Subject: Dancing octopus robot, new toy for our autumn range

Hello,

We sell electronic toys for children from three years up. We want a dancing robot with six legs, half octopus, half spaceman. It should walk forward and back, twist at the waist and swing both arms while a recorded song plays and lights flash in its face, chest, hands and on the floor below. We plan 200,000 a year.

It must stand no taller than 200 mm and fit inside a 190 mm circle in any pose, because that is its place on the shelf. With cells it should weigh under 400 g. It runs indoors on tables and smooth floors, at 20 mm/s or faster, and stays upright on a 10 degree slope.

Power is 4.5 V from AA cells (IEC LR6, at most 14.5 x 50.5 mm), at about 2 W while dancing. Parents change the cells; the door must need a tool, and its screw must stay with the toy.

Children will hold a leg while it walks, force the arms and wring the head. None of that may break it. We test to EN 71 and ASTM F963, with a 67 N pull on anything a child can grip, and we add our own 1 N m twist on the head. Nothing may come off.

Our contract maker is a plastics moulder with a hand assembly line. Its moulds open in one direction, with side slides only for small pins. The line has screwdrivers, hand presses and simple jigs, and nobody there can adjust a mechanism by feel.

Please send us a proposal.

Kind regards,
Product manager, electronic toys

**Design reasoning**

**What the dance asks for**

The legs, waist and arms must all move on 2 W. The worst loads come from the child: a held leg, a 67 N pull, and 1 N m on the head. Anything driven therefore needs either a slip or a stop. Heights below are from the leg mechanism's datum; the soles lie about 5 mm lower.

**1. One motor for everything**

- A 130-size motor gives 1 mN m at 0.25 A. Three of them, for legs, waist and arms, would draw 3 x 0.25 x 4.5 = 3.4 W, so one motor drives all.
- Speaker and lamps bring the total to about 0.45 A, or 2 W.
- An H-bridge reverses the motor, and that reverses the walk.

**2. Two tripods on spiders**

- Three legs stand while three swing. Each tripod's lower links hang on one three-armed spider, which two cranks of 2.5 mm throw carry round without turning it.
- Legs fixed straight to the spiders would gain 2 x 5 = 10 mm a turn, or 14 mm/s at 82 rpm. That misses 20 mm/s.
- So each leg hangs on two links. The lower one holds it 17.5 mm under the knee, and the foot's centre is 46.8 mm under it: 10 x 46.8/17.5 = 27 mm a turn.
- Play in the pins takes part of this. I estimate 19 mm a turn is left, or 26 mm/s.
- Six hips stand 60 degrees apart, 25 mm from the centre.

**3. Gearing and the held leg**

- Four stages of 28 to 10 teeth, module 0.5, give 2.8^4 = 61.5. The first is a crown gear, so the motor can stand upright in the hollow torso.
- At 1 mN m the motor turns at about 5,050 rpm, so the cranks turn at 82 rpm.
- The cranks get 1 x 61.5 x 0.65 = 40 mN m. Lifting the weight needs about 8, the eccentrics' friction 6 and the waist 11 when dry: 25 in all.
- A stalled motor would put 3.6 x 61.5 x 0.65 = 144 mN m on the cranks. A clutch of two ramped rings under a 5.5 N spring slips either way at about 60.
- The gears are acetal and run greased.

**4. A waist that turns easily**

- A pin on the waist gear, 4.6 mm off centre, moves a slider fore and aft. The slider's peg, 12.6 mm from the waist's axis, rocks the torso: atan(4.6/12.6) = 20 degrees each way.
- The torso could rest on the cage's 62 mm collar. But the collar also takes 73% of the peg's push. At a dry friction of 0.4 only 12.6 - 0.73 x 0.4 x 31 = 3.5 mm of lever is left. About 2 N of torso on that collar would then ask over 30 mN m of the waist gear, and with the legs' 14 this exceeds 40.
- So the torso stands on a 5 mm pivot on top of the gearbox, and the collar only steadies it.
- Two lugs in the body stop the twist at 21 degrees.
- At 1 N m the peg carries at most 1000/12.6 = 79 N. It is 4 mm thick and loaded 2.6 mm above its root, which gives 33 MPa in acetal.
- With the legs held, nothing slips between waist and cranks. At mid swing the waist gear takes 79 x 4.6 = 363 mN m, or 363/7 = 52 N on a tooth: 52/(2.5 x 0.5 x 0.35) = 119 MPa, where acetal yields near 65. The gear needs a slip of its own, strong enough to turn the waist while both arms slip, which takes room in the gearbox.

**5. Arms that move with the waist**

- Each arm's lever ends in a ball that stands in a fork on the gearbox. Twisting the waist raises one arm and lowers the other, 39 degrees in all, with no further gears.
- A 9 N spring clamps lever to arm by friction. A forced arm slips at about 13 mN m, against the 3 it needs.
- Stops at 17 degrees below and 28 above level bring a slipped arm back to within about 6 degrees on the next full stroke.

**6. Cells in the head**

- Three AA cells side by side need a box of 44 x 55 mm inside, 70 mm corner to corner. The cage is 60 mm across and carries the hips near its rim. The torso is 70 mm across outside and holds the motor. The head has the room.
- The price is a high centre of mass, about 96 mm up by estimate.
- The crown cover hooks in at the front and closes with one screw, which a push-on washer keeps captive.

**7. Legs that survive a pull**

- A pulled leg loads its lower link, and the spider's arm then lies down on a rib of the cage floor, 23.8 mm from the centre.
- The link's outer pin is 31.7 mm beyond that rib. At the rib the arm is 9.75 x 3.8 mm: 67 x 31.7/23.5 = 90 MPa. ABS would break, so the spiders are PA6 with 30% glass, which breaks near 110 MPa when moist.
- The post sees 67 x 17.5/17 = 69 MPa.
- Soft TPE feet snapped over a barb of 9.8 mm² would see 67/9.8 = 6.8 MPa there, which pulls soft TPE off. So the feet are moulded onto the toes, in a grade that bonds to ABS, which adds a moulding step. The toes taper slightly and have no barb. Their sides, 17.4 mm round on average and 6.3 mm long, bond over 110 mm², which makes 67/110 = 0.6 MPa.
- A foot pulled sideways bends its toe, 4.3 mm below the root. A toe of 4 x 3 mm would see 67 x 4.3/(4 x 3²/6) = 48 MPa, where ABS yields near 45. At 5 x 4 mm it sees 67 x 4.3/(5 x 4²/6) = 22 MPa.
- The same pull bends the leg carrier above the toe. With a single rib 4 mm deep it would see 67 x 20.3/11.3 = 120 MPa, so two ribs 7 mm deep continue its cheeks down to the toe: 67 x 25.8/47 = 37 MPa. The carrier bends most at its lower pin, where the holes weaken the cheeks: 67 x 29.3/44.6 = 44 MPa, hardly below yield. The hole's notch and the pressed pin add to that, so the cheeks, now 1.9 mm thick, must be strengthened there.

**Making it at 200,000 a year**

- *Body, visor, ears, chest frame and housing, battery box, arms, leg shells and carriers, cage, links, gearbox:* moulded ABS. Shells are 1.3 mm thick, leg shells 1.1. The body halves draw sideways, so ribs, bearings and screw bosses all run crosswise. Small slides form the pin holes of links and carriers.
- *Hands, floor dome:* clear ABS from polished cavities. *Chest lens, face diffuser:* moulded polystyrene. *Spiders:* moulded glass-filled nylon. *Feet:* TPE, moulded onto the leg carriers in a second step.
- *Gears, cranks, slider, swivels, arm levers:* moulded acetal. The gears draw along their axes.
- *Crank shafts, clutch pin, idler pin:* headed from steel wire. Both flats of a crank shaft are ground at one setting, so gear and cranks fit one way only.
- *Battery contacts:* stamped, nickel-plated steel. *Springs:* coiled wire.
- *Boards:* etched FR4 with placed parts.
- *Bought:* motor, speaker, switch, 3 mm lamps, cells, straight pins, 2.3 mm thread-forming screws, retaining washer.

**Wires across moving joints**

- The motor and floor-lamp pairs cross the waist with slack, and slits on the cage side grip them.
- The hand-lamp pairs pass through the hollow shoulder axles.
- Sockets are keyed. Only the three for single lamps are alike.

**Assembly**

1. Lay motor, gears, clutch and crank shafts in the right gearbox half. Two jig pins through the crank gears set their phase. Close with three screws.
2. Hang on the spiders, press on the cranks, and add the lower links.
3. Fit swivels and upper links to the cage top. Screw it to the gearbox and add the waist slider.
4. Fit lamp board and dome to the cage floor, and screw the floor to the six posts.
5. Pin on the leg carriers with their feet and glue on the leg shells.
6. Close each arm round its hand and lamp. Fit it to its body half, using a jig pin to set the lever.
7. Set the battery box on the pivot and bring up the left half. Load board, visor, brow tab, switch and chest unit, and plug in the leads. Press on the right half and drive three screws.
8. Glue on the ears, load the cells and close the crown.

For service, the cells come out from the top. Three screws on the right side release the body halves, which also hold by two press pins.

**Check against the brief**

- *Height 200 mm:* met, about 177 from the floor at the top of a step.
- *Dance, song and lights:* the drive is drawn, and the wiring serves the speaker and the lamps in chest, hands and floor. The face lamps are to sit on the main board. The board's circuit and the song are still to be worked out.
- *Circle 190 mm:* met, about 164 over the claws; the legs reach 151.
- *Mass 400 g:* met by estimate. I budgeted 300 g, but the pieces add up to about 345. To be weighed.
- *Speed 20 mm/s:* 26 estimated. To be tested, since it depends on wear in the leg pins.
- *10 degree slope:* about 13 estimated on one tripod. To be tested; the cells in the head cost margin here.
- *4.5 V, about 2 W:* the voltage is met. The 2 W are estimated, with nothing to spare, and are to be measured.
- *AA cells:* met. The largest fit, at 14.7 mm pitch and with 54.2 mm between the contacts.
- *Cell door:* met, one captive screw.
- *Held leg, forced arm:* clutch and friction joints slip. But 67 N at the claws, 61 mm ahead of the shoulder, puts 67 x 61/(2 x 9) = 227 N on each of an arm's two stop lugs. They bear on 2.1 x 2 mm at most: 54 MPa, above the yield of ABS. The lugs must grow; then the arms' stops and the endurance are to be tested.
- *67 N pull:* to be tested once the leg carriers' cheeks and the arms' stop lugs are stronger, the feet's bond and the leg carriers' lower pin holes first. Spider arm, post, toe and leg carrier are worked out above, and the lower link sees 33 MPa; upper links, pins, glued shells, ears and the rest of the arms are not yet worked out, and must be before release.
- *1 N m on the head:* the waist gear's teeth fail if the legs are held; the rest is to be tested. The peg sees 33 MPa and the waist gear's pin 42; the body's channel and the slider's posts lie in the same load path and have yet to be calculated.
- *EN 71, ASTM F963:* to be tested.
- *Moulds and line:* not met, to be agreed. Slides form the pin and screw holes, but also the spiders' 10 mm crank eyes. Jig pins set the gears and arm levers, but the line must also solder and bond with solvent. The feet need a second moulding, round the carriers' toes. Will your maker take on these slides, this moulding and both trades?
- *200,000 a year:* to be confirmed, since mould cavities are not yet planned. Every made piece is moulded, headed, stamped or coiled, or is a circuit board.

The waist relies on its grease. Dry, it still turns, but it takes nearly half of the torque that the dance needs.

**A waist that can't slip**

The model below still has the solid waist gear. What slips in it, at what torque and in what room is still to be worked out. It holds up release until it is changed and passes the twist.

design.py (build123d, millimetres) builds the pieces and their assembly, and ends with product, the parts list, where each made piece names the folder of its shop programs. Its other words: bodies: what moves as one, the first standing still; joins: how the copies of a body hold; joints: a tree, each at 0 in the pose drawn; holds_by: the pair that keeps a setting, or hand, or load; stops: copies that meet at the end of a range; loops: pins that close a linkage; couples: gears, screws, belts and cables; springs: their two ends; cables: drawn only; order: each copy with the way it comes from, and how far; show: about six seconds of the product at work; set: formed after fitting; along: threaded on before the wire is fixed; yearly: how many are made in a year; spec: the ratings, loads, sizes and flows of such a product; turn: leaves its place by turning; drives: what moves each axis; tools: tool points with their payload; balances: it walks, flies, swims or balances. Part 1 of 3:

FILE: design.py
"""Six-legged dancing toy robot: one motor walks two tripods of legs, twists the waist and swings both arms."""
import math
from bisect import bisect
from functools import cache
from itertools import accumulate

from build123d import *


# Heights are counted from a datum 170 under the crown, which the legs hold STAND above the floor. Left is the robot's own, +X.
WALL, SKIN = 1.5, 1.3  # of the mechanism's mouldings, and of the shells
GAP = 0.2  # between mouldings that pass or run on each other
RUN = 0.1  # in the greased bearings of gears and legs, where more would let the teeth part and the feet trail
PRESS = 0.05  # on a keyed seat
GLUE = 0.1  # play in a solvent-bonded seat
X, Y, Z = Vector(1, 0, 0), Vector(0, 1, 0), Vector(0, 0, 1)

# Thread-forming screws for plastics and knurled steel pins
SCREW_D, SCREW_PILOT, SCREW_CLEAR, SCREW_WELL, WASHER_HEAD_D = 2.3, 1.85, 2.6, 5.0, 8
BOSS_D, WELL_D, WELL_FLOOR = 4.6, 7.4, 2
PIN_D, PIN_TIGHT = 2.0, 1.98
PIN_FREE = PIN_D + RUN
KNURL_D, KNURL_ROOT, KNURL_RIDGES = 2.06, 1.9, 10  # the crests are 2.15 across; what sinks into the plastic is left off

# Head. The snout's rows: y, half width, z low, z high, flat of the top, forward lean
FACE_LEAN, FACE_DRAFT, FACE_Y, FACE_Z = 13, 0.7, -44.5, 127.5
SNOUT = [(FACE_Y, 43, 99, 156, 15, FACE_LEAN), (-36, 42.8, 97.9, 158, 13, 11), (-27.5, 42.6, 96.8, 161.8, 10, 8),
         (-18.5, 42.4, 95.9, 166.2, 7, 5), (-9.5, 42.2, 95.3, 169, 4.5, 2)]
SKULL_Y, SKULL_Z, SKULL, SKULL_FLAT = 0, 132.5, (42, 45, 37.3), 3
VISOR_W, VISOR_H, VISOR_LIP, VISOR_LIP_T, VISOR_BACK, VISOR_SUNK, VISOR_RIM, DIFFUSER_T = 80, 50.5, 0.8, 1, 2.9, 0.9, 2, 1
VISOR_LINE, VISOR_LINE_W, VISOR_LINE_DEEP = 1.1, 0.7, 0.3  # the groove round its edge
EYE_X, EYE_UP, EYE_D, FACE_LINE, EYE_BRIDGE = 19.4, 4.7, 20.5, 2.3, 1.6
SMILE_UP, SMILE_R, SMILE_ARC = -7.5, 9.5, 128
COVER_W, COVER_FRONT, COVER_BACK, COVER_R = 50, -37, 39, 18
LEDGE_W, LEDGE_BACK = 1.4, 34  # the rebate that the cover lies in
OVAL_Y, OVAL, OVAL_RISE = -2, [(164, 19, 22), (171, 13, 16)], 0.8  # z and half axes of the boss's sloping edge
COVER_SCREW_Y, COVER_SEAT_Z, TONGUE_W, TONGUE_TOP = 32.5, 153, 10, 156.9
RETAINER_D, RETAINER_T = 4.4, 0.5  # the washer that keeps the cover's screw captive
TAB_Y, TAB_W, TAB_L, TAB_TOP, TAB_FOOT = -43.2, 8, 4.6, 160.5, 153
EAR_Z, EAR_R, EAR_SEAT, EAR_H, EAR_PART = 128.5, 18, 36.5, 8.5, 3
CAP_R, CAP_RISE, EAR_PEG_R, EAR_PEG_D = 13.3, 4.2, 16.1, 2.4
FIN_LEAN, FIN_TIP, FIN_ROOT_W, FIN_TIP_W, FIN_T = 33, 35, 13, 8, 3
SWITCH_Y, SWITCH_Z, SWITCH_LEAN, KNOB, SWITCH_TRAVEL, OVERTRAVEL = 34.9, 109, 45, 5.4, 3, 0.5
SWITCH_BODY, SWITCH_DEPTH, SWITCH_LEVER = (11.5, 5.6, 5), 2.8, 3

# In the head: three AA cells (IEC LR6, 14.5 x 50.5), the board and the speaker
CELL_D, CELL_L, CELL_PITCH, CELL_Z = 14.3, 50.3, 14.7, 139.2
BOX_W, BOX_L, BOX_WALL, BOX_FLOOR, BOX_TOP, RAIL_X, RAIL_RIB_Y = 44, 55, 1.2, 132, 147, 28, 13
CONTACT_T, CONTACT_H, CONTACT_W, TAG_W, TAG_FOLD, TAG_LUG, TAG_HOLE = 0.4, 12, 11, 3.4, 1.6, 3.4, 1.2
LIP_L, LIP_ANGLE, LIP_R, LIP_K = 2.7, 15, 0.8, 0.43  # each plate's top leans back into the wall and leads the cell's pip in
LIP_BEND = math.radians(LIP_ANGLE) * (LIP_R + LIP_K * CONTACT_T)
CONTACTS = [(CELL_PITCH / 2, 1, True), (-CELL_PITCH / 2, -1, True), (-CELL_PITCH, 1, False), (CELL_PITCH, -1, False)]  # x, end of the box, bridge or terminal
SPRING_D, SPRING_WIRE, SPRING_FITTED, SPRING_FREE = 5, 0.5, BOX_L - 2 * CONTACT_T - CELL_L, 6.5
BOARD_W, BOARD_H, BOARD_T, BOARD_DEPTH, BOARD_UP, BOARD_RIB, BOARD_NOTCH = 60, 26, 1.2, 13, -4.5, 8, (3.8, 1.8)
# The sockets stand on the half of the board that is free while the body is open: x, y and pitch. Only the three for single lamps are alike
SOCKETS = {"right hand": (-22.6, -2.5, 1.25), "floor": (-15.7, -2.5, 1.25), "chest": (-9.4, -2.5, 1.25), "left hand": (-3.8, -2.5, 1.25),
           "motor": (-19.5, -9, 2), "supply": (-11, -9, 2.5), "speaker": (-3.5, -9, 1.5)}
SPEAKER_D, SPEAKER_H, SPEAKER_PORT = 27, 5, 22

# Torso
BAND_R, BAND_Z, BAND_H = 38, 57.5, 9
TORSO_R, NECK_R, NECK_Z = 35, 29.5, 110
CHEST = [(24.6, 67.4), (24.6, 78.5), (8.5, 93.5)]  # half of the frame's outline, x and z
LENS = [(13.2, 71.8), (13.2, 83.5), (6.3, 90)]
FRAME_W, FRAME_RISE, FRAME_SEAM, PANEL_RISE, LENS_BACK, CHEST_LAMP_Z, PRISM = 2.2, 1.3, 0.3, 0.4, -24.5, 80, 2.8
CHEST_BACK, CHEST_FIN_X, CHEST_RIBS = -16.8, 13.6, (75, 82.2)  # two fins behind the chest unit bear on these ribs of each half
GATE_PAD = (33, 56.8)  # y and z, under the band
BODY_SCREWS = [(-33.5, 146, 14), (34, 140, 6), (28, 73, 0)]  # y, z, and x where the two bosses meet
SEAM_PINS, SEAM_PIN_D, SEAM_PIN_L = [(-29.3, 64.6), (-31.3, 104.5)], 2.4, 5.5  # y and z of the press pins that shut the seam at band and chin

# Arms
SHOULDER_X, SHOULDER_Z, BARREL_R, BARREL_L, BOSS_BLEND = 44.6, 94, 12.5, 20, 1.3
FOREARM_DROP, UPPER_ARM_D = 13.5, 9.5
FOREARM = [(12, 6.3), (20, 9.7), (30, 11.8), (38, 12.3), (45, 12.1)]  # ahead of the shoulder, radius
HAND_R, HAND_FLANGE, HAND_DOME, PRONG_D, PRONG_R, PRONG_TIP = 10, 10.8, 9, 5, 6.2, 16
ARM_MEAN, ARM_HIGH, ARM_LOW = 7, 28, -17  # the forearm above level: at mid stroke, and at its stops, just short of the head and of the legs
ARM_SCREW = (28, -16.5)  # ahead of and above the shoulder
AXLE_D, AXLE_END, AXLE_SEAT, LUG_W, LUG_R, LUG_L = 16, 24.3, 34.8, 3, 10.1, 2.5  # the axle runs 10 deep in the body, and two lugs stop it
WIRE_R, WIRE_SLOT, WIRE_ARC, LEVER_NOTCH = 4.55, 3.9, 40, 110  # the axle's window passes a 4.25 x 3.2 plug, and the lever is open to the side
INDEX_R, INDEX_D = 5.5, 1.6  # a jig's pin through lever and axle sets the one to the other
# A spring of 9 N holds each lever on its arm by friction: 13 mN m, four times the arm's weight and inertia, and then it slips
GRIP_D, GRIP_WIRE, GRIP_FITTED, GRIP_FREE = 6.4, 0.6, 5.5, 9.5
LEVER_X, LEVER_L, LEVER_R, LEVER_BALL, FORK_END, FORK_MOUTH = 16.5, 18, 9.4, 4, 22, 9.6
WRIST = FOREARM[-1][0]
HAND_SEAT = WRIST - 2.7
AXLE_TIP, SPIGOT_L = AXLE_END - SHOULDER_X, WALL + GRIP_FITTED
BEARING_END, BOSS_END = AXLE_END + GAP, SHOULDER_X - BARREL_L / 2 - 0.3

# Legs. The shell's rows: z from the knee, half width at the back, half width at the front edge, y of the front
SHELL = [(-50.5, 7, 5.2, -4), (-46, 8.5, 6.6, -6.7), (-41, 9.4, 7.5, -8.5), (-34, 10.3, 8.4, -10.2), (-26, 11.2, 9.3, -11.3),
         (-18, 11.9, 10, -11.8), (-10, 12.2, 10.3, -11.6), (-4, 12.2, 10.3, -10.8), (1, 12, 10, -9.3), (4.5, 10.9, 8.7, -7),
         (7, 7.8, 6, -3.9), (8, 4, 3, -1)]
SHELL_T, SHELL_BACK, HOOD_BACK, CHEEK_TOP, GROOVE_Z, GROOVE, GROOVE_NICK, RELIEF = 1.1, 9, 1, 3.5, -32.5, 0.3, 1.1, 0.5
SHIELD, SHIELD_LINE, CHEVRONS = [(1.7, -25.5), (6, -15.5), (6.3, -4.5)], 1.5, (-41.5, -46)
LEGS, HIP_R, HIP_Z, THIGH, SHIN = 6, 25, 47, 26, 17.5
POST_R, LOWER_LINK, LINK_Z, LINK_H, LINK_W, CARRIER_W = 38, 17.5, 30.3, 5.8, 10, 14
FOOT_R, FOOT_Y, FOOT_Z, FOOT_TOP, TOE = 5, 2.5, -46.8, -42.5, (5, 4)
SWIVEL_D, SWIVEL_SEAT, SHELL_PEGS, SHELL_PEG_D, WEB_Y = 6, 51.2, (-9, -29), 3, -3.5
# A pull of 67 N on a leg lays its spider's arm on the cage floor: 90 MPa in that arm, 69 in its post and 33 in the lower link
SPIDER_T, SPIDER_ROOT, SPIDER_ARM, POST_D, LINK_BAR, PLATE_T, EYE_R, UPRIGHT = 3.8, 11, 9, 5.6, 2.4, 2.8, 6.6, (6, 15.9)

# Cage
DECK_Z, CAGE_R, COLLAR_R, FLANGE_R, FLANGE_Z = 55.5, 30, 31, 34, 59.6
# The torso stands on a pivot on top of the gearbox, and the collar only steadies it; both are greased. The flange floats in its groove until the toy is lifted.
# The collar takes 73% of the slider's push: run dry at a friction of 0.4, that leaves 4 of the peg's 12.6 mm of lever, and the waist asks 11 mN m of its gear
PIVOT_D, PIVOT_L, PORTAL_X, PORTAL_H, FLANGE_FLOAT, WAIST_STOP, STOP_W = 5, 5, 4.6, 5, 0.5, 21, 3
CAGE_POST_R, CAGE_POST_Z, WEB_Z, FLOOR_Z, FLOOR_R, POST_FIN = 27.5, 25, 38, 17.5, 24.7, (1.2, 27)  # the fin: width and foot
DOME_R, DOME_RIM, DOME_Z, DOME_EAR_X = 15, 13.5, 8.5, 20
LAMP_BOARD_D, LAMP_BOARD_Z, LAMP_BOARD_KEY, PAD_PITCH, LEAD_PITCH = 26, 14.3, 2, 3.6, 2.5
OPENING_X, OPENING_Y, LAMP_WIRE, PLUG_WAY = 14.6, 18.3, (-4, -7), 7
WIRE_GRIP, WIRE_SLIT = -23.8, 0.8  # x and width of the slit that pinches the floor lamps' 0.9 wires
SWIVEL_TOP = DECK_Z + WALL + GAP - HIP_Z

# Gearbox, greased: module 0.5, four stages of 28 to 10, 61.5 to 1 in all
MODULE, WHEEL, PINION, SHIFT, BACKLASH, FACE_W = 0.5, 28, 10, 0.35, 0.1, 2.5
CENTRES = MODULE * (WHEEL + PINION) / 2
SPREAD = 6 * 360 / (WHEEL + PINION)  # puts both crank gears in the same phase
CRANK_Y, CRANK_Z = CENTRES * math.sin(math.radians(SPREAD)), 49
CLUTCH_Z = CRANK_Z + CENTRES * math.cos(math.radians(SPREAD))
IDLER_Z = CLUTCH_Z + CENTRES
MOTOR_Y = 6.5
CROWN_Z = IDLER_Z + math.sqrt(CENTRES ** 2 - MOTOR_Y ** 2)
IDLER_X, CLUTCH_X, OUTPUT_X = -1.7, 1.7, 4.7  # where each wheel's face starts
CASE_IN, CASE_Y, CASE_Z, CASE_STEP, MOUNT_Y = 7.85, 17.9, 39.8, 72.8, 10
CASE_X = CASE_IN + WALL
CASE_SCREWS, CASE_BOSS = [(-13.8, 68.8), (14.2, 60.6), (-1.8, 82.8)], 5.6
THROW, CRANK_D, CRANK_FLANGE_T, JOURNAL_D, END_PLAY, GEAR_PIN_L = 2.5, 10, 1.8, 5.6, 0.07, 16
# Gear and cranks fit a shaft's flats one way only; the gear stops on its collar, the cranks on its ends
SHAFT_D, SHAFT_FLAT, SHAFT_L, SHAFT_COLLAR = 3, 1.05, 26.2, (3.8, 1.2)
TIMING_R, TIMING_AT = 4.5, 240  # two jig pins through the right half and these holes mesh both crank gears in phase
WAIST_THROW, WAIST_PIN, DRUM_D, SLIDER_X, SLIDER_T, SLIDER_PEG, PEG_Z = 4.6, 2.8, 12, 12.6, 3.4, 4, 75.2
YOKE_WEB, CHANNEL_X = 1.3, 11.9
MOTOR_D, MOTOR_FLATS, MOTOR_L, MOTOR_BOSS, MOTOR_SHAFT, MOTOR_Z = 20.4, 15.4, 25.1, 6.15, 11.8, 86.5  # size 130
CASE_TOP = MOTOR_Z + MOTOR_L + GAP + WALL
MOTOR_PINION_L, MOTOR_PINION_Z, MOTOR_TAG_Y, MOTOR_VENT = 5, CROWN_Z + 6.2 - MOTOR_Z, 7.6, (14, 17)
TOWER_Y, PIVOT_Z = MOTOR_Y - MOTOR_D / 2 - GAP - WALL, CASE_TOP + PORTAL_H
CLEAT_Y, CLEAT_Z = TOWER_Y + WALL / 2, CASE_TOP + 2.2  # the slit that grips the motor's wires
CROWN_BACK, CROWN_ROOT, CROWN_TIP, CROWN_IN, CROWN_OUT = -4.8, -3.3, -2.2, 6.9, 7.9
CROWN_PIN_X, PIN_BOSS_X = -6.6, -5.1  # the right end of the crown gear's pin, and how far the right half's bosses stand in
IDLER_PIN, IDLER_BUTT, IDLER_KNURL = (-11, IDLER_X - 0.15, 9), 2.6, (-10.2, -6)  # it stands fast in the right half: x of its butt, shoulder and tip, and of its knurl
SLIDER_REACH = MOUNT_Y + WAIST_THROW + BOSS_D / 2 + 2.1
SLIDER_IN, SLIDER_OUT, HANGER_IN = SLIDER_X - SLIDER_T / 2, SLIDER_X + SLIDER_T / 2, CASE_X + END_PLAY
HANGER_OUT = HANGER_IN + PLATE_T
CRANK_IN = CASE_X + GAP  # the cranks stand clear of the case, which gives each shaft its end play
CRANK_OUT = CRANK_IN + PLATE_T
# The slip clutch: a spring of 5.5 N holds two rings of 40 degree ramps in mesh; they let go either way at 24 mN m, which is 60 at the cranks
CLUTCH_RING, CLUTCH_FLOOR, CLUTCH_HUB, RAMPS, RAMP_R, RAMP_H, RAMP_LAND = 4.7, CLUTCH_X + 1, 0.6, 12, (2.6, 4.3), 0.5, 5
CLUTCH_HEAD_D, CLUTCH_PIN, CLUTCH_KNURL = 3.6, (-7.8, -6.3, 9.2), (4.4, 7.2)  # x of the pin's head, shoulder and tip, and of its knurl
COIL_D, COIL_WIRE, COIL_FITTED, COIL_FREE = 3.5, 0.4, CLUTCH_HUB - CLUTCH_PIN[1], 11.3

CRANK_ANGLE = 150  # of the front leg's spider, from straight ahead, upward
WAIST_NEAR = 8  # the waist gear is meshed at the tooth that comes nearest to this twist
ARM_POSE = {1: -7, -1: 23}


def sin(a):
    return math.sin(math.radians(a))


def cos(a):
    return math.cos(math.radians(a))


def tan(a):
    return math.tan(math.radians(a))


def polar(r, a):
    return r * cos(a), r * sin(a)


def peg(at, way, d, length, draft=0.6):
    """A boss, pin or hole that starts with diameter d and narrows along way (a negative draft widens it)."""
    plane = Plane(Vector(at), z_dir=way)
    return Solid.make_cone(d / 2, d / 2 - length * tan(draft), length, plane) if draft else Solid.make_cylinder(d / 2, length, plane)


def rib(at, way, across, w, h, length, draft=0.6):
    """A rib or pocket, w along across by h, that narrows along way."""
    plane, less = Plane(Vector(at), x_dir=across, z_dir=way), 2 * length * tan(draft)
    return Solid.make_loft([Wire.make_rect(w, h, plane), Wire.make_rect(w - less, h - less, plane.offset(length))], ruled=True)


def flared(at, way, across, w0, w1, h, length):
    """A gusset or a lead-in, h thick with draft, whose width along across runs from w0 to w1."""
    plane = Plane(Vector(at), x_dir=across, z_dir=way)
    return Solid.make_loft([Wire.make_rect(w0, h, plane), Wire.make_rect(w1, h + 2 * length * tan(0.6), plane.offset(length))], ruled=True)


def block(x0, x1, y0, y1, z0, z1):
    return Solid.make_box(x1 - x0, y1 - y0, z1 - z0, Plane((x0, y0, z0)))


def turned(points):
    """A body of revolution about Z from (radius, z) corners."""
    return Solid.revolve(Face(Wire.make_polygon([(r, 0, z) for r, z in points])), 360, Axis.Z)


def both_sides(half):
    return half + [(-x, z) for x, z in reversed(half)]


def inside(points, less):
    """A convex outline, its corners counter-clockwise, with each side moved in by less."""
    corners = [Vector(*p) for p in points]
    normals = [Z.cross(b - a).normalized() for a, b in zip(corners, corners[1:] + corners[:1])]
    return [tuple(p + (m + n) * (less / (1 + m.dot(n))))[:2] for p, m, n in zip(corners, normals[-1:] + normals, normals)]


def front_prism(half, less, y0, y1, draft=0.0):
    """An outline of the front view, moved in by less, drawn from y0 to y1; it narrows by draft on the way."""
    rims = [[(x, y, z) for x, z in inside(both_sides(half), less + abs(y - y0) * tan(draft))] for y in (y0, y1)]
    return Solid.make_loft([Wire.make_polygon(rim) for rim in rims], ruled=True)


def gear_face(teeth, shift):
    """Involute teeth of 20 degrees, one of them along +X. The backlash comes off the wheels, so that the pinions keep a land."""
    pitch = MODULE * teeth / 2
    base, root, tip = pitch * cos(20), pitch + MODULE * (shift - 1.25), pitch + MODULE * (shift + 1)
    involute = lambda r: math.degrees(math.tan(a := math.acos(min(base / r, 1))) - a)
    at_base = math.degrees((MODULE * (math.pi / 2 + 2 * shift * tan(20)) - BACKLASH * (teeth == WHEEL)) / (2 * pitch)) + involute(pitch)
    low, step, edges = max(base, root), 360 / teeth, []
    flank = [(r, at_base - involute(r)) for r in (low, (low + tip) / 2, tip)]
    for k in range(teeth):
        up, down = ([polar(r, k * step + way * a) for r, a in flank] for way in (-1, 1))
        foot, heel, following = (polar(root, k * step + a) for a in (-flank[0][1], flank[0][1], step - flank[0][1]))
        edges += [Edge.make_three_point_arc(*up), Edge.make_line(up[-1], down[-1]), Edge.make_three_point_arc(*down[::-1]), Edge.make_line(heel, following)]
        if low > root:
            edges += [Edge.make_line(foot, up[0]), Edge.make_line(down[0], heel)]
    return Face(Wire(edges))


def teeth(count, z0, z1):
    return Solid.extrude(gear_face(count, SHIFT if count == PINION else -SHIFT).moved(Pos(0, 0, z0)), (0, 0, z1 - z0))


def keyed_bore(mouth, way, depth):
    """A press seat for a crank shaft's end, with its flat toward +Y and a lead-in, from the height mouth up (1) or down (-1)."""
    def rim(more, z):
        r, flat = (SHAFT_D - PRESS) / 2 + more, SHAFT_FLAT - PRESS / 2 + more
        ends = [(side * math.sqrt(r * r - flat * flat), flat, z) for side in (1, -1)]
        return Wire([Edge.make_line(*ends), Edge.make_three_point_arc(ends[1], (0, -r, z), ends[0])])
    return Solid.make_loft([rim(0.25, mouth), rim(0, mouth + way * 0.25), rim(0, mouth + way * depth)], ruled=True)


def lead_in(at, way, d, size=0.3):
    """The chamfer at the mouth of a hole of diameter d."""
    return Solid.make_cone(d / 2 + size, d / 2 - 0.1, size + 0.1, Plane(Vector(at), z_dir=way))


def nosed(at, way, d, length, draft=0.0):
    """A peg with a lead-in at its tip."""
    tip, r = length - 0.3, d / 2 - length * tan(draft)
    return Plane(Vector(at), z_dir=way) * turned([(0, 0), (d / 2, 0), (r, tip), (r - 0.3, length), (0, length)])


FACE = Plane((0, FACE_Y, FACE_Z), x_dir=X, z_dir=(0, -cos(FACE_LEAN), -sin(FACE_LEAN)))
BOARD = Plane(FACE.from_local_coords((0, BOARD_UP, -BOARD_DEPTH - BOARD_T)), x_dir=X, z_dir=FACE.z_dir)
SWITCH = Plane((0, SWITCH_Y, SWITCH_Z), x_dir=X, z_dir=(0, cos(SWITCH_LEAN), -sin(SWITCH_LEAN)))


def head_section(y, half, low, high, flat, lean, whole):
    """One row of the head: a flat top and bottom, leaning for draft, that run into an ellipse."""
    plane, b = Plane((0, y, (low + high) / 2), x_dir=X, z_dir=(0, -cos(lean), -sin(lean))), (high - low) / 2
    if y == FACE_Y and not whole:
        plane = Plane(plane.location * Rot(0, FACE_DRAFT, 0))
    fall = tan(2) * min(half, b)
    fine = [Vector(flat * k / 40, b) for k in range(40)] + [Vector(flat + (half - flat) * sin(k), b * cos(k)) for k in range(91)]
    fine = [Vector(p.X, p.Y * (1 - fall / b * p.X / half * 1.4)) for p in fine]
    run = [0, *accumulate((q - p).length for p, q in zip(fine, fine[1:]))]
    spots = [(bisect(run, s := run[-1] * k / 7) - 1, s) for k in range(1, 7)]
    quarter = [fine[0], *(fine[i] + (fine[i + 1] - fine[i]) * ((s - run[i]) / (run[i + 1] - run[i])) for i, s in spots)]
    points = [*quarter, Vector(half, 0), *(Vector(p.X, -p.Y) for p in reversed(quarter))]
    ways = [Vector(way, -1.4 * fall / half).normalized() * (run[-1] / 7) for way in (1, -1)]
    curve = Edge.make_spline(points, ways, parameters=list(range(15)), scale=False)
    return plane * Wire([curve, curve.mirror(Plane.YZ) if whole else Edge.make_line(points[-1], points[0])])


@cache
def head_body(inset=0.0, whole=False):
    """The head's left half, or all of it, as a solid that lies inset under the skin."""
    rows = [(y, half - inset, low + inset, high - inset, flat, lean) for y, half, low, high, flat, lean in SNOUT]
    a, b, c = (v - inset for v in SKULL)
    rows += [(SKULL_Y + b * sin(t), a * cos(t), SKULL_Z - c * cos(t), SKULL_Z + c * cos(t), SKULL_FLAT * cos(t) ** 2, 0) for t in (0, 13, 26, 39, 52, 65, 77, 88)]
    return Solid.make_loft([head_section(*row, whole) for row in rows])


def torso_radius(z):
    return TORSO_R + (NECK_R - TORSO_R) * (z - BAND_Z - BAND_H) / (NECK_Z - BAND_Z - BAND_H)


def torso_cone(rise):
    """The torso's cone, rise outside its skin."""
    return turned([(0, 60), (torso_radius(60) + rise, 60), (torso_radius(100) + rise, 100), (0, 100)]).rotate(Axis.Z, 90)


@cache
def shell_body(inset=0.0):
    """A leg shell as a solid that lies inset under its skin; it runs on past the open back and toe."""
    wires = []
    for k, (z, back, edge, front) in enumerate(SHELL):
        a, b = SHELL[max(k - 1, 0)], SHELL[min(k + 1, len(SHELL) - 1)]
        slope = math.atan2(b[3] - a[3], b[0] - a[0])
        side = inset * (math.cos(slope) if z > 0 else 1)
        z, back, edge, front = z - inset * math.sin(slope) * (z > 0), back - side, edge - side, front + side
        rear, crown = SHELL_BACK + 1 + inset, 0.3 * edge
        corner = Vector(edge + 0.25 * (back - edge), front + 1.35 * crown, z)
        way = (corner - Vector(back, rear, z)).normalized()
        brow = [corner, Vector(0.82 * edge, front + 0.55 * crown, z), Vector(0, front, z)]
        brow += [Vector(-p.X, p.Y, z) for p in brow[1::-1]]
        wires.append(Wire([Edge.make_line((back, rear, z), corner), Edge.make_spline(brow, [way, Vector(way.X, -way.Y, 0)]),
                           Edge.make_line(brow[-1], (-back, rear, z)), Edge.make_line((-back, rear, z), (back, rear, z))]))
    return Solid.make_loft(wires)


@cache
def shell_side(less=0.0):
    """The leg shell seen from the side, drawn out across it."""
    back, top, toe = SHELL_BACK - less, CHEEK_TOP - less, SHELL[0][0] + 0.3 + less
    with BuildSketch(Plane.YZ) as outline:
        Polygon((-50, toe), (back - 1.5, toe), (back, GROOVE_Z - 1), (back - GROOVE_NICK, GROOVE_Z), (back, GROOVE_Z + 1), (back, top - 1.5),
                (HOOD_BACK - less, top), (HOOD_BACK - less, 50), (-50, 50), align=None)
        corners = outline.vertices().filter_by(lambda v: v.X > HOOD_BACK).sort_by(Axis.Y)
        fillet(corners[0], 8 - less)
        fillet(outline.vertices().filter_by(lambda v: v.X > back - 0.1).sort_by(Axis.Y)[-1], 3.5 - less)
    return Solid.extrude(outline.sketch.face().moved(Pos(-50, 0, 0)), (100, 0, 0))


@cache
def arm_body(inset=0.0):
    """Shoulder barrel, upper arm and forearm as one solid; the shoulder's axis is X and the forearm points to -Y."""
    r, half = BARREL_R - inset, BARREL_L / 2 - inset
    with BuildPart() as body:
        with BuildSketch(Plane.XY) as barrel:
            Polygon((-half, 0), (half, 0), (half, r - 3.6), (half - 3.2, r - 0.35), (0, r), (-half + 1.6, r - 0.45), (-half, r - 2), align=None)
            fillet(barrel.vertices().filter_by(lambda v: v.Y > 1 and v.X > 1), 2.5)
        revolve(axis=Axis.X)
        with BuildSketch(Plane.XY.offset(-FOREARM_DROP)):
            with BuildLine():
                points = [(radius - inset, -ahead) for ahead, radius in FOREARM]
                points[0] = (points[0][0] + inset / 3, points[0][1] - inset)
                Spline(*points)
                Line(points[-1], (0, points[-1][1]))
                Line((0, points[-1][1]), (0, points[0][1] + 2.5))
                TangentArc((0, points[0][1] + 2.5), points[0], tangent=(1, 0))
            make_face()
        revolve(axis=Axis((0, 0, -FOREARM_DROP), Y))
        add(peg((0, 0, 0), (0, -19, -FOREARM_DROP), UPPER_ARM_D - 2 * inset, 22, 0))
    return body.part


def leg_pose(k, crank=CRANK_ANGLE):
    """Leg k in the cage's frame: the places of its swivel, upper link, carrier and lower link."""
    turn, crank = 360 / LEGS * k, crank + 180 * (k % 2)
    hip = Vector(HIP_R * sin(turn), -HIP_R * cos(turn), HIP_Z)
    post = Vector(POST_R * sin(turn), -POST_R * cos(turn) - THROW * cos(crank), LINK_Z + THROW * sin(crank))
    out, drop = math.hypot(post.X - hip.X, post.Y - hip.Y) + LOWER_LINK, post.Z - HIP_Z
    span = math.hypot(out, drop)
    lift = math.degrees(math.atan2(drop, out) + math.acos((THIGH ** 2 + span ** 2 - SHIN ** 2) / (2 * THIGH * span)))
    splay = math.degrees(math.atan2(out - THIGH * cos(lift), THIGH * sin(lift) - drop))
    yaw = Rot(0, 0, math.degrees(math.atan2(post.X - hip.X, hip.Y - post.Y)))
    swivel = Pos(hip) * yaw
    return swivel, swivel * Rot(-lift, 0, 0), swivel * Pos(0, -THIGH * cos(lift), THIGH * sin(lift)) * Rot(-splay, 0, 0), Pos(post) * yaw


# ---------------------------------------------------------------- head and torso

def half_turned(points):
    return Solid.revolve(Face(Wire.make_polygon([(0, -r, z) for r, z in points])), 180, Axis.Z)


def cover_outline(less=0.0):
    with BuildSketch(Plane.XY.offset(BOX_TOP + 1)) as outline:
        with Locations((0, (COVER_FRONT + COVER_BACK) / 2)):
            RectangleRounded(COVER_W - 2 * less, COVER_BACK - COVER_FRONT - 2 * less, COVER_R - less)
    return Solid.extrude(outline.sketch.face(), (0, 0, 70))


def visor_outline(more, z0, z1):
    with BuildSketch(Plane.XY.offset(z0)) as outline:
        SlotOverall(VISOR_W + 2 * more, VISOR_H + 2 * more)
    return Solid.extrude(outline.sketch.face(), (0, 0, z1 - z0))


def body_openings():
    """The windows that both body halves share at their seam: visor, crown, chest, brow tab, switch knob and waist."""
    knob = block(-(KNOB + SWITCH_TRAVEL) / 2 - OVERTRAVEL, (KNOB + SWITCH_TRAVEL) / 2 + OVERTRAVEL, -KNOB / 2 - GAP, KNOB / 2 + GAP, -SWITCH_DEPTH - 1, 60)
    return [FACE * visor_outline(0, -SKIN - 1, 50), cover_outline(), front_prism(CHEST, -0.1, -15, -100),
            block(-TAB_W / 2 - 0.1, TAB_W / 2 + 0.1, TAB_Y - TAB_L / 2 - 0.1, TAB_Y + TAB_L / 2 + 0.1, TAB_FOOT + 0.5, 220),
            SWITCH * knob, peg((0, 0, 0), Z, 2 * COLLAR_R + 0.6, BAND_Z + 5.7, 0),
            *[rib((0, -40, CHEST[0][1] + 1), way, Y, 40, 2.7, CHEST[0][0] - 2) for way in (X, -X)]]  # the chest's sill has draft


def cover_ledge():
    """The rebate under the left edge of the crown's opening. It follows the cover's lower edge, and is level across, for the mould's core."""
    r, x = COVER_R - GAP, COVER_W / 2 - COVER_R
    edge = [(x + r * sin(a), COVER_FRONT + COVER_R - r * cos(a)) for a in range(20, 91, 10)] + [(x + r, y) for y in range(-14, 20, 5)]
    edge += [(x + r * cos(a), y) for a in range(0, 90, 10) if (y := COVER_BACK - COVER_R + r * sin(a)) < LEDGE_BACK]
    seat = [(y, max(p.Z for p, _ in head_body(SKIN).find_intersection_points(Axis((u, y, 0), Z))) - u * tan(0.6)) for u, y in edge]
    rims = []
    for u in (0, 40):
        lean = u * tan(0.6)
        top, low = ([Vector(u, y, z + rise) for y, z in seat] for rise in (lean, -WALL - lean + 0.3))
        nose = [Vector(u, COVER_FRONT - LEDGE_W - lean, z) for z in (top[0].Z - 0.2, low[0].Z - 0.2)]
        rims.append(Wire([Edge.make_spline(top), Edge.make_line(top[-1], low[-1]), Edge.make_spline(low), *Wire.make_polygon([low[0], nose[1], nose[0], top[0]], close=False).edges()]))
    with BuildPart() as ledge:
        add(Solid.make_loft(rims, ruled=True))
        add([Pos(0, 0, -10) * cover_outline(LEDGE_W), block(-1, TONGUE_W / 2 + 0.4, -50, 0, BOX_TOP, 180)], mode=Mode.SUBTRACT)
    return ledge.part


def shoulder_bore():
    """The axle's bearing, tapered like the axle, with the arcs that its stop lugs run in."""
    with BuildPart() as bore:
        with BuildSketch(Plane.YZ.offset(BOSS_END - LUG_L)):
            with Locations((0, SHOULDER_Z)):
                for lean in (ARM_LOW, ARM_HIGH):
                    Rectangle(LUG_W, 30, rotation=-lean)
                for way in (1, -1):
                    Polygon((0, 0), polar(way * 15, 90 - ARM_HIGH), polar(way * 15, 90 - ARM_LOW), align=None)
                Circle(LUG_R + GAP, mode=Mode.INTERSECT)
        extrude(amount=LUG_L + 3)
        add(peg((BEARING_END - 1, 0, SHOULDER_Z), X, AXLE_D + GAP - 2 * (BOSS_END - BEARING_END + 1) * tan(0.6), BOSS_END - BEARING_END + 4, -0.6))
    return bore.part


@cache
def body_bulk(inset):
    """Head, torso and shoulder boss of the left half as one solid, inset under the skin and open below the band."""
    low = BAND_Z + BAND_H - 3
    with BuildPart() as bulk:
        add(head_body(inset))
        add(FACE * Rot(0, FACE_DRAFT, 0) * block(-60, 60, -60, 60, -inset, 10), mode=Mode.SUBTRACT)
        add(half_turned([(0, low), (torso_radius(low) - inset, low), (NECK_R - inset, NECK_Z), (0, NECK_Z)]))
        add(peg((20, 0, SHOULDER_Z), X, 2 * (BARREL_R - 0.5 - inset), BOSS_END - inset - 20, 1))
        add(peg((20, 0, EAR_Z), X, 2 * (EAR_R + 0.3 - inset), EAR_SEAT - inset - 20, 1))
    return bulk.part


@cache
def body_shell():
    """What the two body halves have in common, on the left side."""
    top, sill, groove = BAND_Z + BAND_H, FLANGE_Z - FLANGE_FLOAT, FLANGE_Z + WALL + FLANGE_FLOAT
    with BuildPart() as torso:
        with BuildSketch(Plane.YZ) as band:
            Polygon((0, BAND_Z - 4.5), (BAND_R, BAND_Z + 0.3), (BAND_R, top - 0.5), (TORSO_R, top), (NECK_R, NECK_Z), (0, NECK_Z), align=None)
            fillet(band.vertices().filter_by(lambda v: v.X > BAND_R - 0.1), 1)
        revolve(axis=Axis((0, 0, 0), -Z), revolution_arc=180)
        add(peg((20, 0, SHOULDER_Z), X, 2 * (BARREL_R - 0.5), BOSS_END - 20, 1))
        fillet(torso.edges().filter_by(GeomType.BSPLINE).filter_by(lambda edge: edge.center().X > 20), BOSS_BLEND)
    with BuildPart() as skin:
        add(head_body())
        fillet(skin.faces().filter_by(GeomType.PLANE).sort_by(Axis.Y)[0].edges().filter_by(GeomType.BSPLINE), 1.1)
        add(torso.part)
        add(peg((20, 0, EAR_Z), X, 2 * (EAR_R + 0.3), EAR_SEAT - 20, 1))
        add(peg((EAR_SEAT, 0, EAR_Z), X, 2 * (EAR_R + 0.3), 10, -1), mode=Mode.SUBTRACT)
    with BuildPart() as room:
        add(body_bulk(SKIN))
        add(peg((EAR_SEAT - SKIN, 0, EAR_Z), X, 2 * (EAR_R + 0.3 + SKIN), 10, -1), mode=Mode.SUBTRACT)
        # the groove round the cage's flange
        add(half_turned([(0, BAND_Z - 3), (COLLAR_R, BAND_Z - 3), (COLLAR_R, sill - 0.15), (FLANGE_R + 0.6, sill + 0.1), (FLANGE_R + 0.6, groove - 0.1),
                         (COLLAR_R, groove + 0.15), (COLLAR_R, groove + 1.4), (BAND_R - 2, groove + 2.1), (BAND_R - 2, top - 2), (TORSO_R - 2, top - 1.4), (0, top - 1.4)]))
    with BuildPart() as ribs:
        add(peg((BEARING_END, 0, SHOULDER_Z), X, AXLE_D + 2.4, BOSS_END - BEARING_END, -0.7))
        add(rib(FACE.from_local_coords((31, 0, -VISOR_BACK - 0.85)), X, FACE.z_dir, 1.2, 60, 14, -0.6))
        for up in (BOARD_RIB, -BOARD_RIB):
            add(rib(BOARD.from_local_coords((BOARD_W / 2 - 3.5, up, BOARD_T / 2)), X, BOARD.z_dir, 5.5, 1.3, 18, -0.6))
        add(BOARD * block(0, BOARD_W / 2 - 1.4, -20, 20, -0.1, BOARD_T + 0.1), mode=Mode.SUBTRACT)
        add(flared(BOARD.from_local_coords((BOARD_W / 2 - 3.6, 0, BOARD_T / 2)), X, BOARD.z_dir, BOARD_T + 2, BOARD_T, 40, 1), mode=Mode.SUBTRACT)
        for y in (RAIL_RIB_Y, -RAIL_RIB_Y):
            add(rib((COVER_W / 2 + 0.2, y, BOX_TOP - 0.75), X, Y, 1.3, 7, 16, -0.6))
        add(block(0, RAIL_X - 1.1, -20, 20, BOX_TOP - WALL - 0.1, BOX_TOP + 0.1), mode=Mode.SUBTRACT)
        add(flared((COVER_W / 2 + 0.1, 0, BOX_TOP - WALL / 2), X, Z, WALL + 1.6, WALL, 40, 0.7), mode=Mode.SUBTRACT)
        for z in CHEST_RIBS:
            add([flared((CHEST_FIN_X - 3.5, CHEST_BACK + 2.2, z), X, Y, 1.6, 4.1, SKIN, 2), rib((CHEST_FIN_X - 1.5, CHEST_BACK + 2.2, z), X, Y, 4.1, SKIN + 4 * tan(0.6), 22, -0.6)])
        length, width, height = SWITCH_BODY
        add(rib(SWITCH.from_local_coords((length / 2 - 2, 0, -(SWITCH_DEPTH + height + 1.3) / 2)), X, SWITCH.y_dir, width + 2.6, SWITCH_DEPTH + height + 1.3, 30, -0.6))
        middle = SWITCH.from_local_coords((0, 0, -SWITCH_DEPTH - height / 2))
        add(rib(middle, X, SWITCH.y_dir, width + 0.35, height + 0.35, length / 2 + 0.1), mode=Mode.SUBTRACT)
        add(rib(middle, X, SWITCH.y_dir, width - 0.8, height, 34), mode=Mode.SUBTRACT)
        add(rib((0, TAB_Y + 1, TAB_FOOT - 2.7), X, Y, 1.5, 5, 38, -0.6))
        add(cover_ledge())
        add(body_bulk(SKIN / 2), mode=Mode.INTERSECT)
    with BuildPart() as shell:
        add(skin.part)
        add(room.part, mode=Mode.SUBTRACT)
        add(body_openings(), mode=Mode.SUBTRACT)
        add(ribs.part)
        add(body_openings()[4], mode=Mode.SUBTRACT)
        add(block(0, 3, GATE_PAD[0] - 1.5, GATE_PAD[0] + 1.5, GATE_PAD[1], BAND_Z + 0.5))
        add(block(COLLAR_R + 0.5, FLANGE_R + 1, -STOP_W / 2, STOP_W / 2, sill - 0.5, groove + 0.5))  # the waist's stop
        add(shoulder_bore(), mode=Mode.SUBTRACT)
        for way in (1, -1):
            add(peg((EAR_SEAT + 1, way * EAR_PEG_R, EAR_Z), -X, EAR_PEG_D + GLUE, 4, 0), mode=Mode.SUBTRACT)
    return shell.part


def seam_room():
    """What the bosses along the seam may fill: the left half to the middle of its wall, and the band above its groove."""
    return body_bulk(SKIN / 2) + half_turned([(0, BAND_Z + 4.5), (BAND_R - 1, BAND_Z + 4.5), (BAND_R - 1, BAND_Z + 7.5), (0, BAND_Z + 7.5)])


def make_body_left():
    with BuildPart() as fittings:
        for y, z, x in BODY_SCREWS:
            add(peg((x, y, z), X, BOSS_D, 40, -0.6))
            add([peg((x, y, z), X, SCREW_PILOT + 0.1, 40, 0.55), lead_in((x, y, z), X, SCREW_PILOT + 0.1)], mode=Mode.SUBTRACT)
        for y, z in SEAM_PINS:
            add(peg((0, y, z), X, SEAM_PIN_D + 2, 30, -0.6))
            add([peg((0, y, z), X, SEAM_PIN_D - PRESS, 16), lead_in((0, y, z), X, SEAM_PIN_D - PRESS)], mode=Mode.SUBTRACT)
        # the channel that the waist slider's peg works in, braced to the wall
        add([rib((CHANNEL_X, 0, PEG_Z + 1.2), X, Y, SLIDER_PEG + 3.4, 5.8, 24, -0.6), flared((CHANNEL_X + 1, 0, PEG_Z + 3.2), X, Y, SLIDER_PEG + 3, 27, 1.1, 23)])
        add(rib((CHANNEL_X, 0, PEG_Z - 1), X, Y, SLIDER_PEG + GAP, 7, 24, 0.6), mode=Mode.SUBTRACT)
        add(seam_room(), mode=Mode.INTERSECT)
    with BuildPart() as part:
        add(body_shell())
        add(fittings.part)
        # the speaker's seat and port
        add(peg((EAR_SEAT - 0.8, 0, EAR_Z), -X, SPEAKER_D + 2.6, 3, 0))
        add(peg((EAR_SEAT - SKIN, 0, EAR_Z), -X, SPEAKER_D + GAP, 3, 0), mode=Mode.SUBTRACT)
        add(peg((EAR_SEAT + 1, 0, EAR_Z), -X, SPEAKER_PORT, 3, 0), mode=Mode.SUBTRACT)
    return part.part


def body_wells(more=0.0):
    """The screw wells of the right half."""
    return [peg((x - WELL_FLOOR + more, y, z), -X, SCREW_WELL + 2 * more, 90, -0.55) for y, z, x in BODY_SCREWS]


def make_body_right():
    with BuildPart() as tubes:
        for y, z, x in BODY_SCREWS:
            add(peg((x + 1.2, y, z), -X, WELL_D, 60, -0.55))
        for y, z in SEAM_PINS:
            add([peg((0, y, z), -X, SEAM_PIN_D + 1, 30, -0.6), nosed((0, y, z), X, SEAM_PIN_D, SEAM_PIN_L, 0.6)])
        add(seam_room().mirror(Plane.YZ) + block(0, 20, -60, 60, 60, 160), mode=Mode.INTERSECT)
    with BuildPart() as part:
        add(body_shell().mirror(Plane.YZ))
        add(tubes.part)
        add(body_wells(), mode=Mode.SUBTRACT)
        for y, z, x in BODY_SCREWS:
            add([peg((x, y, z), X, BOSS_D + GAP, 1.3, -8), peg((x + 1, y, z), -X, SCREW_CLEAR, 4, 0)], mode=Mode.SUBTRACT)
    return part.part


def cover_well(more=0.0):
    return peg((0, COVER_SCREW_Y, COVER_SEAT_Z + WALL - more), Z, SCREW_WELL + 2 * more, 30, -1)


def crown_oval(less, inset):
    """The oval boss, or the smaller pocket that keeps the wall even under it."""
    with BuildPart() as oval:
        for z, across, along in OVAL:
            with BuildSketch(Plane.XY.offset(z)):
                with Locations((0, OVAL_Y)):
                    Ellipse(across - less, along - less)
        loft(ruled=True)
        add(head_body(inset, True), mode=Mode.INTERSECT)
    return oval.part


def make_crown_cover():
    with BuildPart() as under:
        add(peg((0, COVER_SCREW_Y, COVER_SEAT_Z), Z, WELL_D, 12, -1))
        for y in (RAIL_RIB_Y, -RAIL_RIB_Y):
            add(rib((0, y, CELL_Z + CELL_D / 2 + 0.5), Z, X, 2 * CELL_PITCH + 4, 1, 25, -0.6))  # holds the cells down
            add([flared((x, y, CELL_Z + CELL_D / 2), Z, X, CELL_PITCH - 4, CELL_PITCH - 8, 3, 14) for x in (CELL_PITCH / 2, -CELL_PITCH / 2)], mode=Mode.SUBTRACT)
        add(block(-TONGUE_W / 2, TONGUE_W / 2, COVER_FRONT + GAP, COVER_FRONT + GAP + WALL, TONGUE_TOP - WALL, TONGUE_TOP + 5))
        add(head_body(SKIN / 2, True), mode=Mode.INTERSECT)
    with BuildPart() as part:
        add(head_body(0, True))
        add(cover_outline(GAP), mode=Mode.INTERSECT)
        add(crown_oval(0, -OVAL_RISE))
        add([head_body(SKIN, True), crown_oval(2.5, SKIN / 2 + 0.1)], mode=Mode.SUBTRACT)
        add(under.part)
        add(block(-TONGUE_W / 2, TONGUE_W / 2, COVER_FRONT - 1.8, COVER_FRONT + 1, TONGUE_TOP - WALL, TONGUE_TOP))
        add([cover_well(), peg((0, COVER_SCREW_Y, COVER_SEAT_Z), Z, SCREW_CLEAR, 3, 0)], mode=Mode.SUBTRACT)
    return part.part


def make_brow_tab():
    high = TAB_TOP - TAB_FOOT
    with BuildPart() as part:
        add(rib((0, 0, 0), Z, X, TAB_W, TAB_L, high, 1))
        fillet(part.edges().group_by(Axis.Z)[-1], 0.7)
        Box(TAB_W + 4, TAB_L, 1.2, align=(Align.CENTER, Align.CENTER, Align.MIN))
        add(rib((0, 0, 0), Z, X, TAB_W - 2.4, TAB_L - 2.4, high - 1.3, 1), mode=Mode.SUBTRACT)
    return part.part


def face_lines(less=0.0):
    """The eyes' split rings and the smile, which the face lamps shine through."""
    with BuildSketch() as lines:
        with Locations((EYE_X, EYE_UP), (-EYE_X, EYE_UP)):
            Circle(EYE_D / 2 - less)
            Circle(EYE_D / 2 - FACE_LINE + less, mode=Mode.SUBTRACT)
            Rectangle(EYE_D + 2, EYE_BRIDGE + 2 * less, mode=Mode.SUBTRACT)
        with BuildLine() as smile:
            CenterArc((0, SMILE_UP), SMILE_R, -90 - SMILE_ARC / 2 + 6 * less, SMILE_ARC - 12 * less)
        trace(smile.line, FACE_LINE - 2 * less)
    return lines.sketch


def visor_dome(less=0.0):
    half = VISOR_W / 2
    with BuildPart() as dome:
        with BuildSketch(Plane.XZ):
            with BuildLine():
                ThreePointArc((-half, -VISOR_SUNK - less), (0, -less), (half, -VISOR_SUNK - less))
                Polyline((half, -VISOR_SUNK - less), (half, -VISOR_BACK), (-half, -VISOR_BACK), (-half, -VISOR_SUNK - less))
            make_face()
        extrude(amount=VISOR_H, both=True)
    return dome.part


def make_visor():
    with BuildPart() as line:
        add(visor_outline(-VISOR_LINE, -VISOR_BACK, 1))
        add([visor_outline(-VISOR_LINE - VISOR_LINE_W, -VISOR_BACK, 1), visor_dome(VISOR_LINE_DEEP)], mode=Mode.SUBTRACT)
    with BuildPart() as part:
        add(visor_dome())
        add(visor_outline(-0.15, -VISOR_BACK, 1), mode=Mode.INTERSECT)
        add(line.part, mode=Mode.SUBTRACT)
        add(visor_outline(VISOR_LIP, -VISOR_BACK, VISOR_LIP_T - VISOR_BACK))
        add(visor_outline(-VISOR_RIM, -VISOR_BACK, DIFFUSER_T - VISOR_BACK), mode=Mode.SUBTRACT)  # the diffuser's seat
        extrude(face_lines(), amount=VISOR_BACK + 1, both=True, mode=Mode.SUBTRACT)
    return part.part


def make_face_diffuser():
    with BuildPart() as part:
        add(visor_outline(-VISOR_RIM - GAP, -DIFFUSER_T, 0))
        extrude(face_lines(0.12), amount=VISOR_BACK - DIFFUSER_T - 0.6)
    return part.part


def ear_ring():
    with BuildPart() as part:
        with BuildSketch(Plane.XZ) as section:
            Polygon((EAR_R - 1.6, 0), (EAR_R - 0.1, 0), (EAR_R, EAR_PART), (EAR_R - 0.3, EAR_H - 1), (CAP_R + 1.5, EAR_H), (CAP_R + 0.03, EAR_H), (CAP_R, EAR_H - 3),
                    (CAP_R - 1.2, EAR_H - 3), (CAP_R - 1.2, EAR_H - 4.2), (CAP_R + 1.2, EAR_H - 4.2), (CAP_R + 1.3, EAR_H - 1.8), (EAR_R - 1.8, EAR_H - 2.1), align=None)
            fillet(section.vertices().filter_by(lambda v: v.X > EAR_R - 1 and v.Y > EAR_PART + 1), 0.8)
        revolve(axis=Axis.Z)
        for way in (1, -1):
            add([peg((way * EAR_PEG_R, 0, EAR_H - 1.5), -Z, EAR_PEG_D + 0.5, EAR_H - 1.6), nosed((way * EAR_PEG_R, 0, 0.2), -Z, EAR_PEG_D, 2.5)])
    return part.part


def make_ear_ring_left():
    with BuildPart() as part:
        add(ear_ring())
        with BuildSketch(Plane.XY.offset(EAR_PART).rotated((0, 0, -FIN_LEAN))) as fin:
            Polygon((FIN_ROOT_W / 2, 15), (FIN_TIP_W / 2, FIN_TIP - 3), (-FIN_TIP_W / 2, FIN_TIP), (-FIN_ROOT_W / 2, 15), align=None)
            fillet(fin.vertices().filter_by(lambda v: v.Y > 20), 1)
            Circle(EAR_R - 1, mode=Mode.SUBTRACT)
        extrude(amount=FIN_T)
    return part.part


def make_ear_ring_right():
    with BuildPart() as part:
        add(ear_ring())
        add(rib((0, EAR_R + 1.2, EAR_PART), Z, X, 7, 4.6, 1.8, 8))
    return part.part


def make_ear_cap():
    r = CAP_R - GLUE / 2
    with BuildPart() as part:
        with BuildSketch(Plane.XZ):
            with BuildLine():
                Polyline((r - 1.3, 2.6), (r - 1.3, 0), (r - 0.3, 0), (r, 0.3), (r, 3))
                Spline((r, 3), (r - 3.3, 2.9 + CAP_RISE * 0.62), (0, 3 + CAP_RISE), tangents=((-0.35, 1), (-1, 0)))
                Line((0, 3 + CAP_RISE), (0, 3 + CAP_RISE - WALL))
                Spline((r - 1.3, 2.6), (r - 4, 1.6 + CAP_RISE * 0.62), (0, 3 + CAP_RISE - WALL), tangents=((-0.45, 1), (-1, 0)))
            make_face()
        revolve(axis=Axis.Z)
        with BuildSketch(Plane.XY.offset(2)):  # sound slots
            with Locations((0, -2.5), (0, -6)):
                SlotOverall(7, 1.1)
        extrude(amount=8, mode=Mode.SUBTRACT)
    return part.part


def make_chest_frame():
    with BuildPart() as part:
        with BuildSketch(Plane.XZ.offset(15)) as outline:
            Polygon(*both_sides(CHEST), align=None)
            fillet(outline.vertices(), 1.8)
            Polygon(*inside(both_sides(CHEST), FRAME_W), align=None, mode=Mode.SUBTRACT)
        extrude(amount=25)
        add(torso_cone(FRAME_RISE), mode=Mode.INTERSECT)
        add(torso_cone(0.05), mode=Mode.SUBTRACT)
        add(block(-FRAME_SEAM / 2, FRAME_SEAM / 2, -50, -20, 62, 98) - torso_cone(FRAME_RISE - 0.2), mode=Mode.SUBTRACT)  # the body's seam runs on across it
    return part.part


def make_chest_housing():
    with BuildPart() as flange:
        add(front_prism(CHEST, -1.1, -15, -40) & block(-40, 40, -50, 0, CHEST[0][1] + 0.05, 100))
        add(torso_cone(-SKIN - 0.1), mode=Mode.INTERSECT)
    with BuildPart() as part:
        add(front_prism(CHEST, -0.1, -15, -40, 0.6))
        add(torso_cone(0), mode=Mode.INTERSECT)
        add(front_prism(CHEST, FRAME_W + 0.08, -15, -40) & torso_cone(PANEL_RISE))  # the panel pilots the frame
        add(flange.part)
        add([torso_cone(-SKIN - 1.2), front_prism(CHEST, FRAME_W + 1.2, -15, -40) & torso_cone(PANEL_RISE - SKIN)], mode=Mode.SUBTRACT)
        add(front_prism(LENS, -1.2, LENS_BACK + 1.3, -40, -1) & torso_cone(-0.5))
        add(peg((0, LENS_BACK, CHEST_LAMP_Z), Y, 5.6, 3, 0))
        for x in (CHEST_FIN_X, -CHEST_FIN_X):
            add(rib((x, LENS_BACK + 1, sum(CHEST_RIBS) / 2), Y, X, 1.3, CHEST_RIBS[1] - CHEST_RIBS[0] + 2, CHEST_BACK - LENS_BACK - 1))
        add(front_prism(LENS, 0, LENS_BACK, -41, -0.6), mode=Mode.SUBTRACT)
        add(peg((0, LENS_BACK - 1, CHEST_LAMP_Z), Y, 3.1, 5, 0), mode=Mode.SUBTRACT)
    return part.part

def make_chest_lens():
    lean = (TORSO_R - NECK_R) / (NECK_Z - BAND_Z - BAND_H)
    back = Plane((0, -torso_radius(CHEST_LAMP_Z) + 3.3, CHEST_LAMP_Z), x_dir=X, z_dir=(0, 1, -lean))
    with BuildPart() as hollow:
        add(front_prism(LENS, 1.3, LENS_BACK + 0.1, -40, 1))
        add(back * block(-20, 20, -20, 20, -20, 0), mode=Mode.SUBTRACT)
    with BuildPart() as part:
        add(front_prism(LENS, 0.05, LENS_BACK, -40, 0.6))
        add(torso_cone(0.6), mode=Mode.INTERSECT)
        add(hollow.part, mode=Mode.SUBTRACT)
        for row, count in zip(range(-3, 2), (4, 6, 8, 8, 8)):
            for k in range(count):
                add(rib(back.from_local_coords(((k - (count - 1) / 2) * PRISM, (row + 0.85) * PRISM, -0.1)), back.z_dir, X, PRISM - 0.1, PRISM - 0.1, 1, 48))
    return part.part


def make_switch_knob():
    with BuildPart() as part:
        add(rib((0, 0, 0), Z, X, KNOB, KNOB, 6.3, 1))
        fillet(part.edges().group_by(Axis.Z)[-1], 0.6)
        Box(3.2, KNOB + 2.4, 0.9, align=(Align.CENTER, Align.CENTER, Align.MIN))  # keeps it captive behind the wall
        add(rib((0, 0, 0), Z, X, SWITCH_LEVER - PRESS / 2, SWITCH_LEVER - PRESS / 2, 4.8, 0.6), mode=Mode.SUBTRACT)
    return part.part


def make_battery_box():
    low, rim = BOX_FLOOR - BOX_WALL, BOX_TOP - WALL
    width, length = BOX_W + 2 * BOX_WALL + 0.3, BOX_L + 2 * BOX_WALL + 0.3
    mouth, seat, foot = PIVOT_Z + 0.6, PIVOT_Z + PIVOT_L, BODY_SCREWS[1][1] + WELL_D / 2 + GAP
    with BuildPart() as part:
        add(rib((0, 0, rim), -Z, X, width, length, rim - low))
        add(block(-width / 2, width / 2, -length / 2 - 0.4, length / 2 + 0.4, rim, BOX_TOP))
        add(block(-RAIL_X, RAIL_X, -RAIL_RIB_Y - 4, RAIL_RIB_Y + 4, rim, BOX_TOP))
        add([flared((x * (RAIL_X - 1.2), y * RAIL_RIB_Y, BOX_TOP), x * X, Y, 1.5, 3.1, 6, 1.3) for x in (1, -1) for y in (1, -1)], mode=Mode.SUBTRACT)
        # the cover screw's post stands on the body's rear boss
        add(block(-2, 2, BOX_L / 2, COVER_SCREW_Y, foot, BOX_TOP))
        add([peg((0, COVER_SCREW_Y, BOX_TOP - 0.3), way * Z, RETAINER_D + 2.25, high) for way, high in ((1, COVER_SEAT_Z - BOX_TOP + 0.3), (-1, BOX_TOP - 0.3 - foot))])
        # the socket that carries the torso on the gearbox's pivot
        add(peg((0, 0, mouth), Z, PIVOT_D + 2.6, low - mouth, -0.6))
        add([flared((0, 0, seat - 2), Z, across, PIVOT_D + 2, 20, 0.9, low - seat + 2) for across in (X, Y)])
        add([peg((0, 0, mouth), Z, PIVOT_D + RUN + 0.05, seat - mouth, 0), lead_in((0, 0, mouth), Z, PIVOT_D + RUN + 0.05, 0.5),
             peg((0, 0, BOX_FLOOR), -Z, PIVOT_D + 0.4, BOX_FLOOR - seat - SKIN)], mode=Mode.SUBTRACT)
        add([peg((0, COVER_SCREW_Y, COVER_SEAT_Z), -Z, SCREW_PILOT, 10, 0), peg((0, COVER_SCREW_Y, COVER_SEAT_Z), -Z, RETAINER_D + GAP, RETAINER_T + 0.15, 0),
             lead_in((0, COVER_SCREW_Y, COVER_SEAT_Z - RETAINER_T - 0.15), -Z, SCREW_PILOT)], mode=Mode.SUBTRACT)
        add(rib((0, 0, BOX_FLOOR), Z, X, BOX_W, BOX_L, 16, -0.6), mode=Mode.SUBTRACT)
        for x in (CELL_PITCH / 2, -CELL_PITCH / 2):
            add(rib((x, 0, BOX_FLOOR), Z, X, 1.8, BOX_L - 26, 3.6, 3))
        for x, end, bridges in CONTACTS:
            wide = CONTACT_W + CELL_PITCH * bridges + 2 * GAP
            add(Plane((x, end * (BOX_L / 2 + 0.03), BOX_FLOOR + CONTACT_H), x_dir=end * X, z_dir=(0, end * sin(LIP_ANGLE), cos(LIP_ANGLE))) * block(-wide / 2, wide / 2, -1.5, 0, 0, 6), mode=Mode.SUBTRACT)
            add(block(x - TAG_W / 2 - GAP / 2, x + TAG_W / 2 + GAP / 2, *sorted((end * BOX_L / 2, end * (BOX_L / 2 - CONTACT_T - 0.15))), low - 1, BOX_FLOOR), mode=Mode.SUBTRACT)
    return part.part


def contact_outline(width, fold):
    """A contact plate as stamped, standing on its shoulder, with the tag that goes through the box's floor: x, y and corner radius."""
    half = [(TAG_W / 2, -BOX_WALL - CONTACT_T * math.pi / 4 - fold, 0.6), (TAG_W / 2, 0, 0.2), (width / 2, 0, 1), (width / 2, CONTACT_H + LIP_BEND + LIP_L, 2)]
    return half + [(-x, y, r) for x, y, r in reversed(half)]


def solder_hole(width, fold):
    return 0, contact_outline(width, fold)[0][1] + TAG_W / 2


def contact_blank(width, fold):
    """The plate as it leaves the die, with its lip bent back."""
    corners, knee = contact_outline(width, fold), Axis((0, CONTACT_H, -LIP_R), X)
    with BuildPart() as flat:
        with BuildSketch() as plate:
            Polygon(*[c[:2] for c in corners], align=None)
            for x, y, r in corners:
                fillet(plate.vertices().sort_by_distance((x, y, 0))[0], r)
            if fold == TAG_LUG:
                with Locations(solder_hole(width, fold)):
                    Circle(TAG_HOLE / 2, mode=Mode.SUBTRACT)
        extrude(amount=CONTACT_T)
    with BuildPart() as part:
        add(flat.part & block(-20, 20, -20, CONTACT_H, -1, 1))
        revolve(part.faces().sort_by(Axis.Y)[-1], Axis(knee.position, -X), LIP_ANGLE)
        add((flat.part & block(-20, 20, CONTACT_H + LIP_BEND, 20, -1, 1)).moved(Pos(0, -LIP_BEND, 0)).rotate(knee, -LIP_ANGLE))
    return part.part
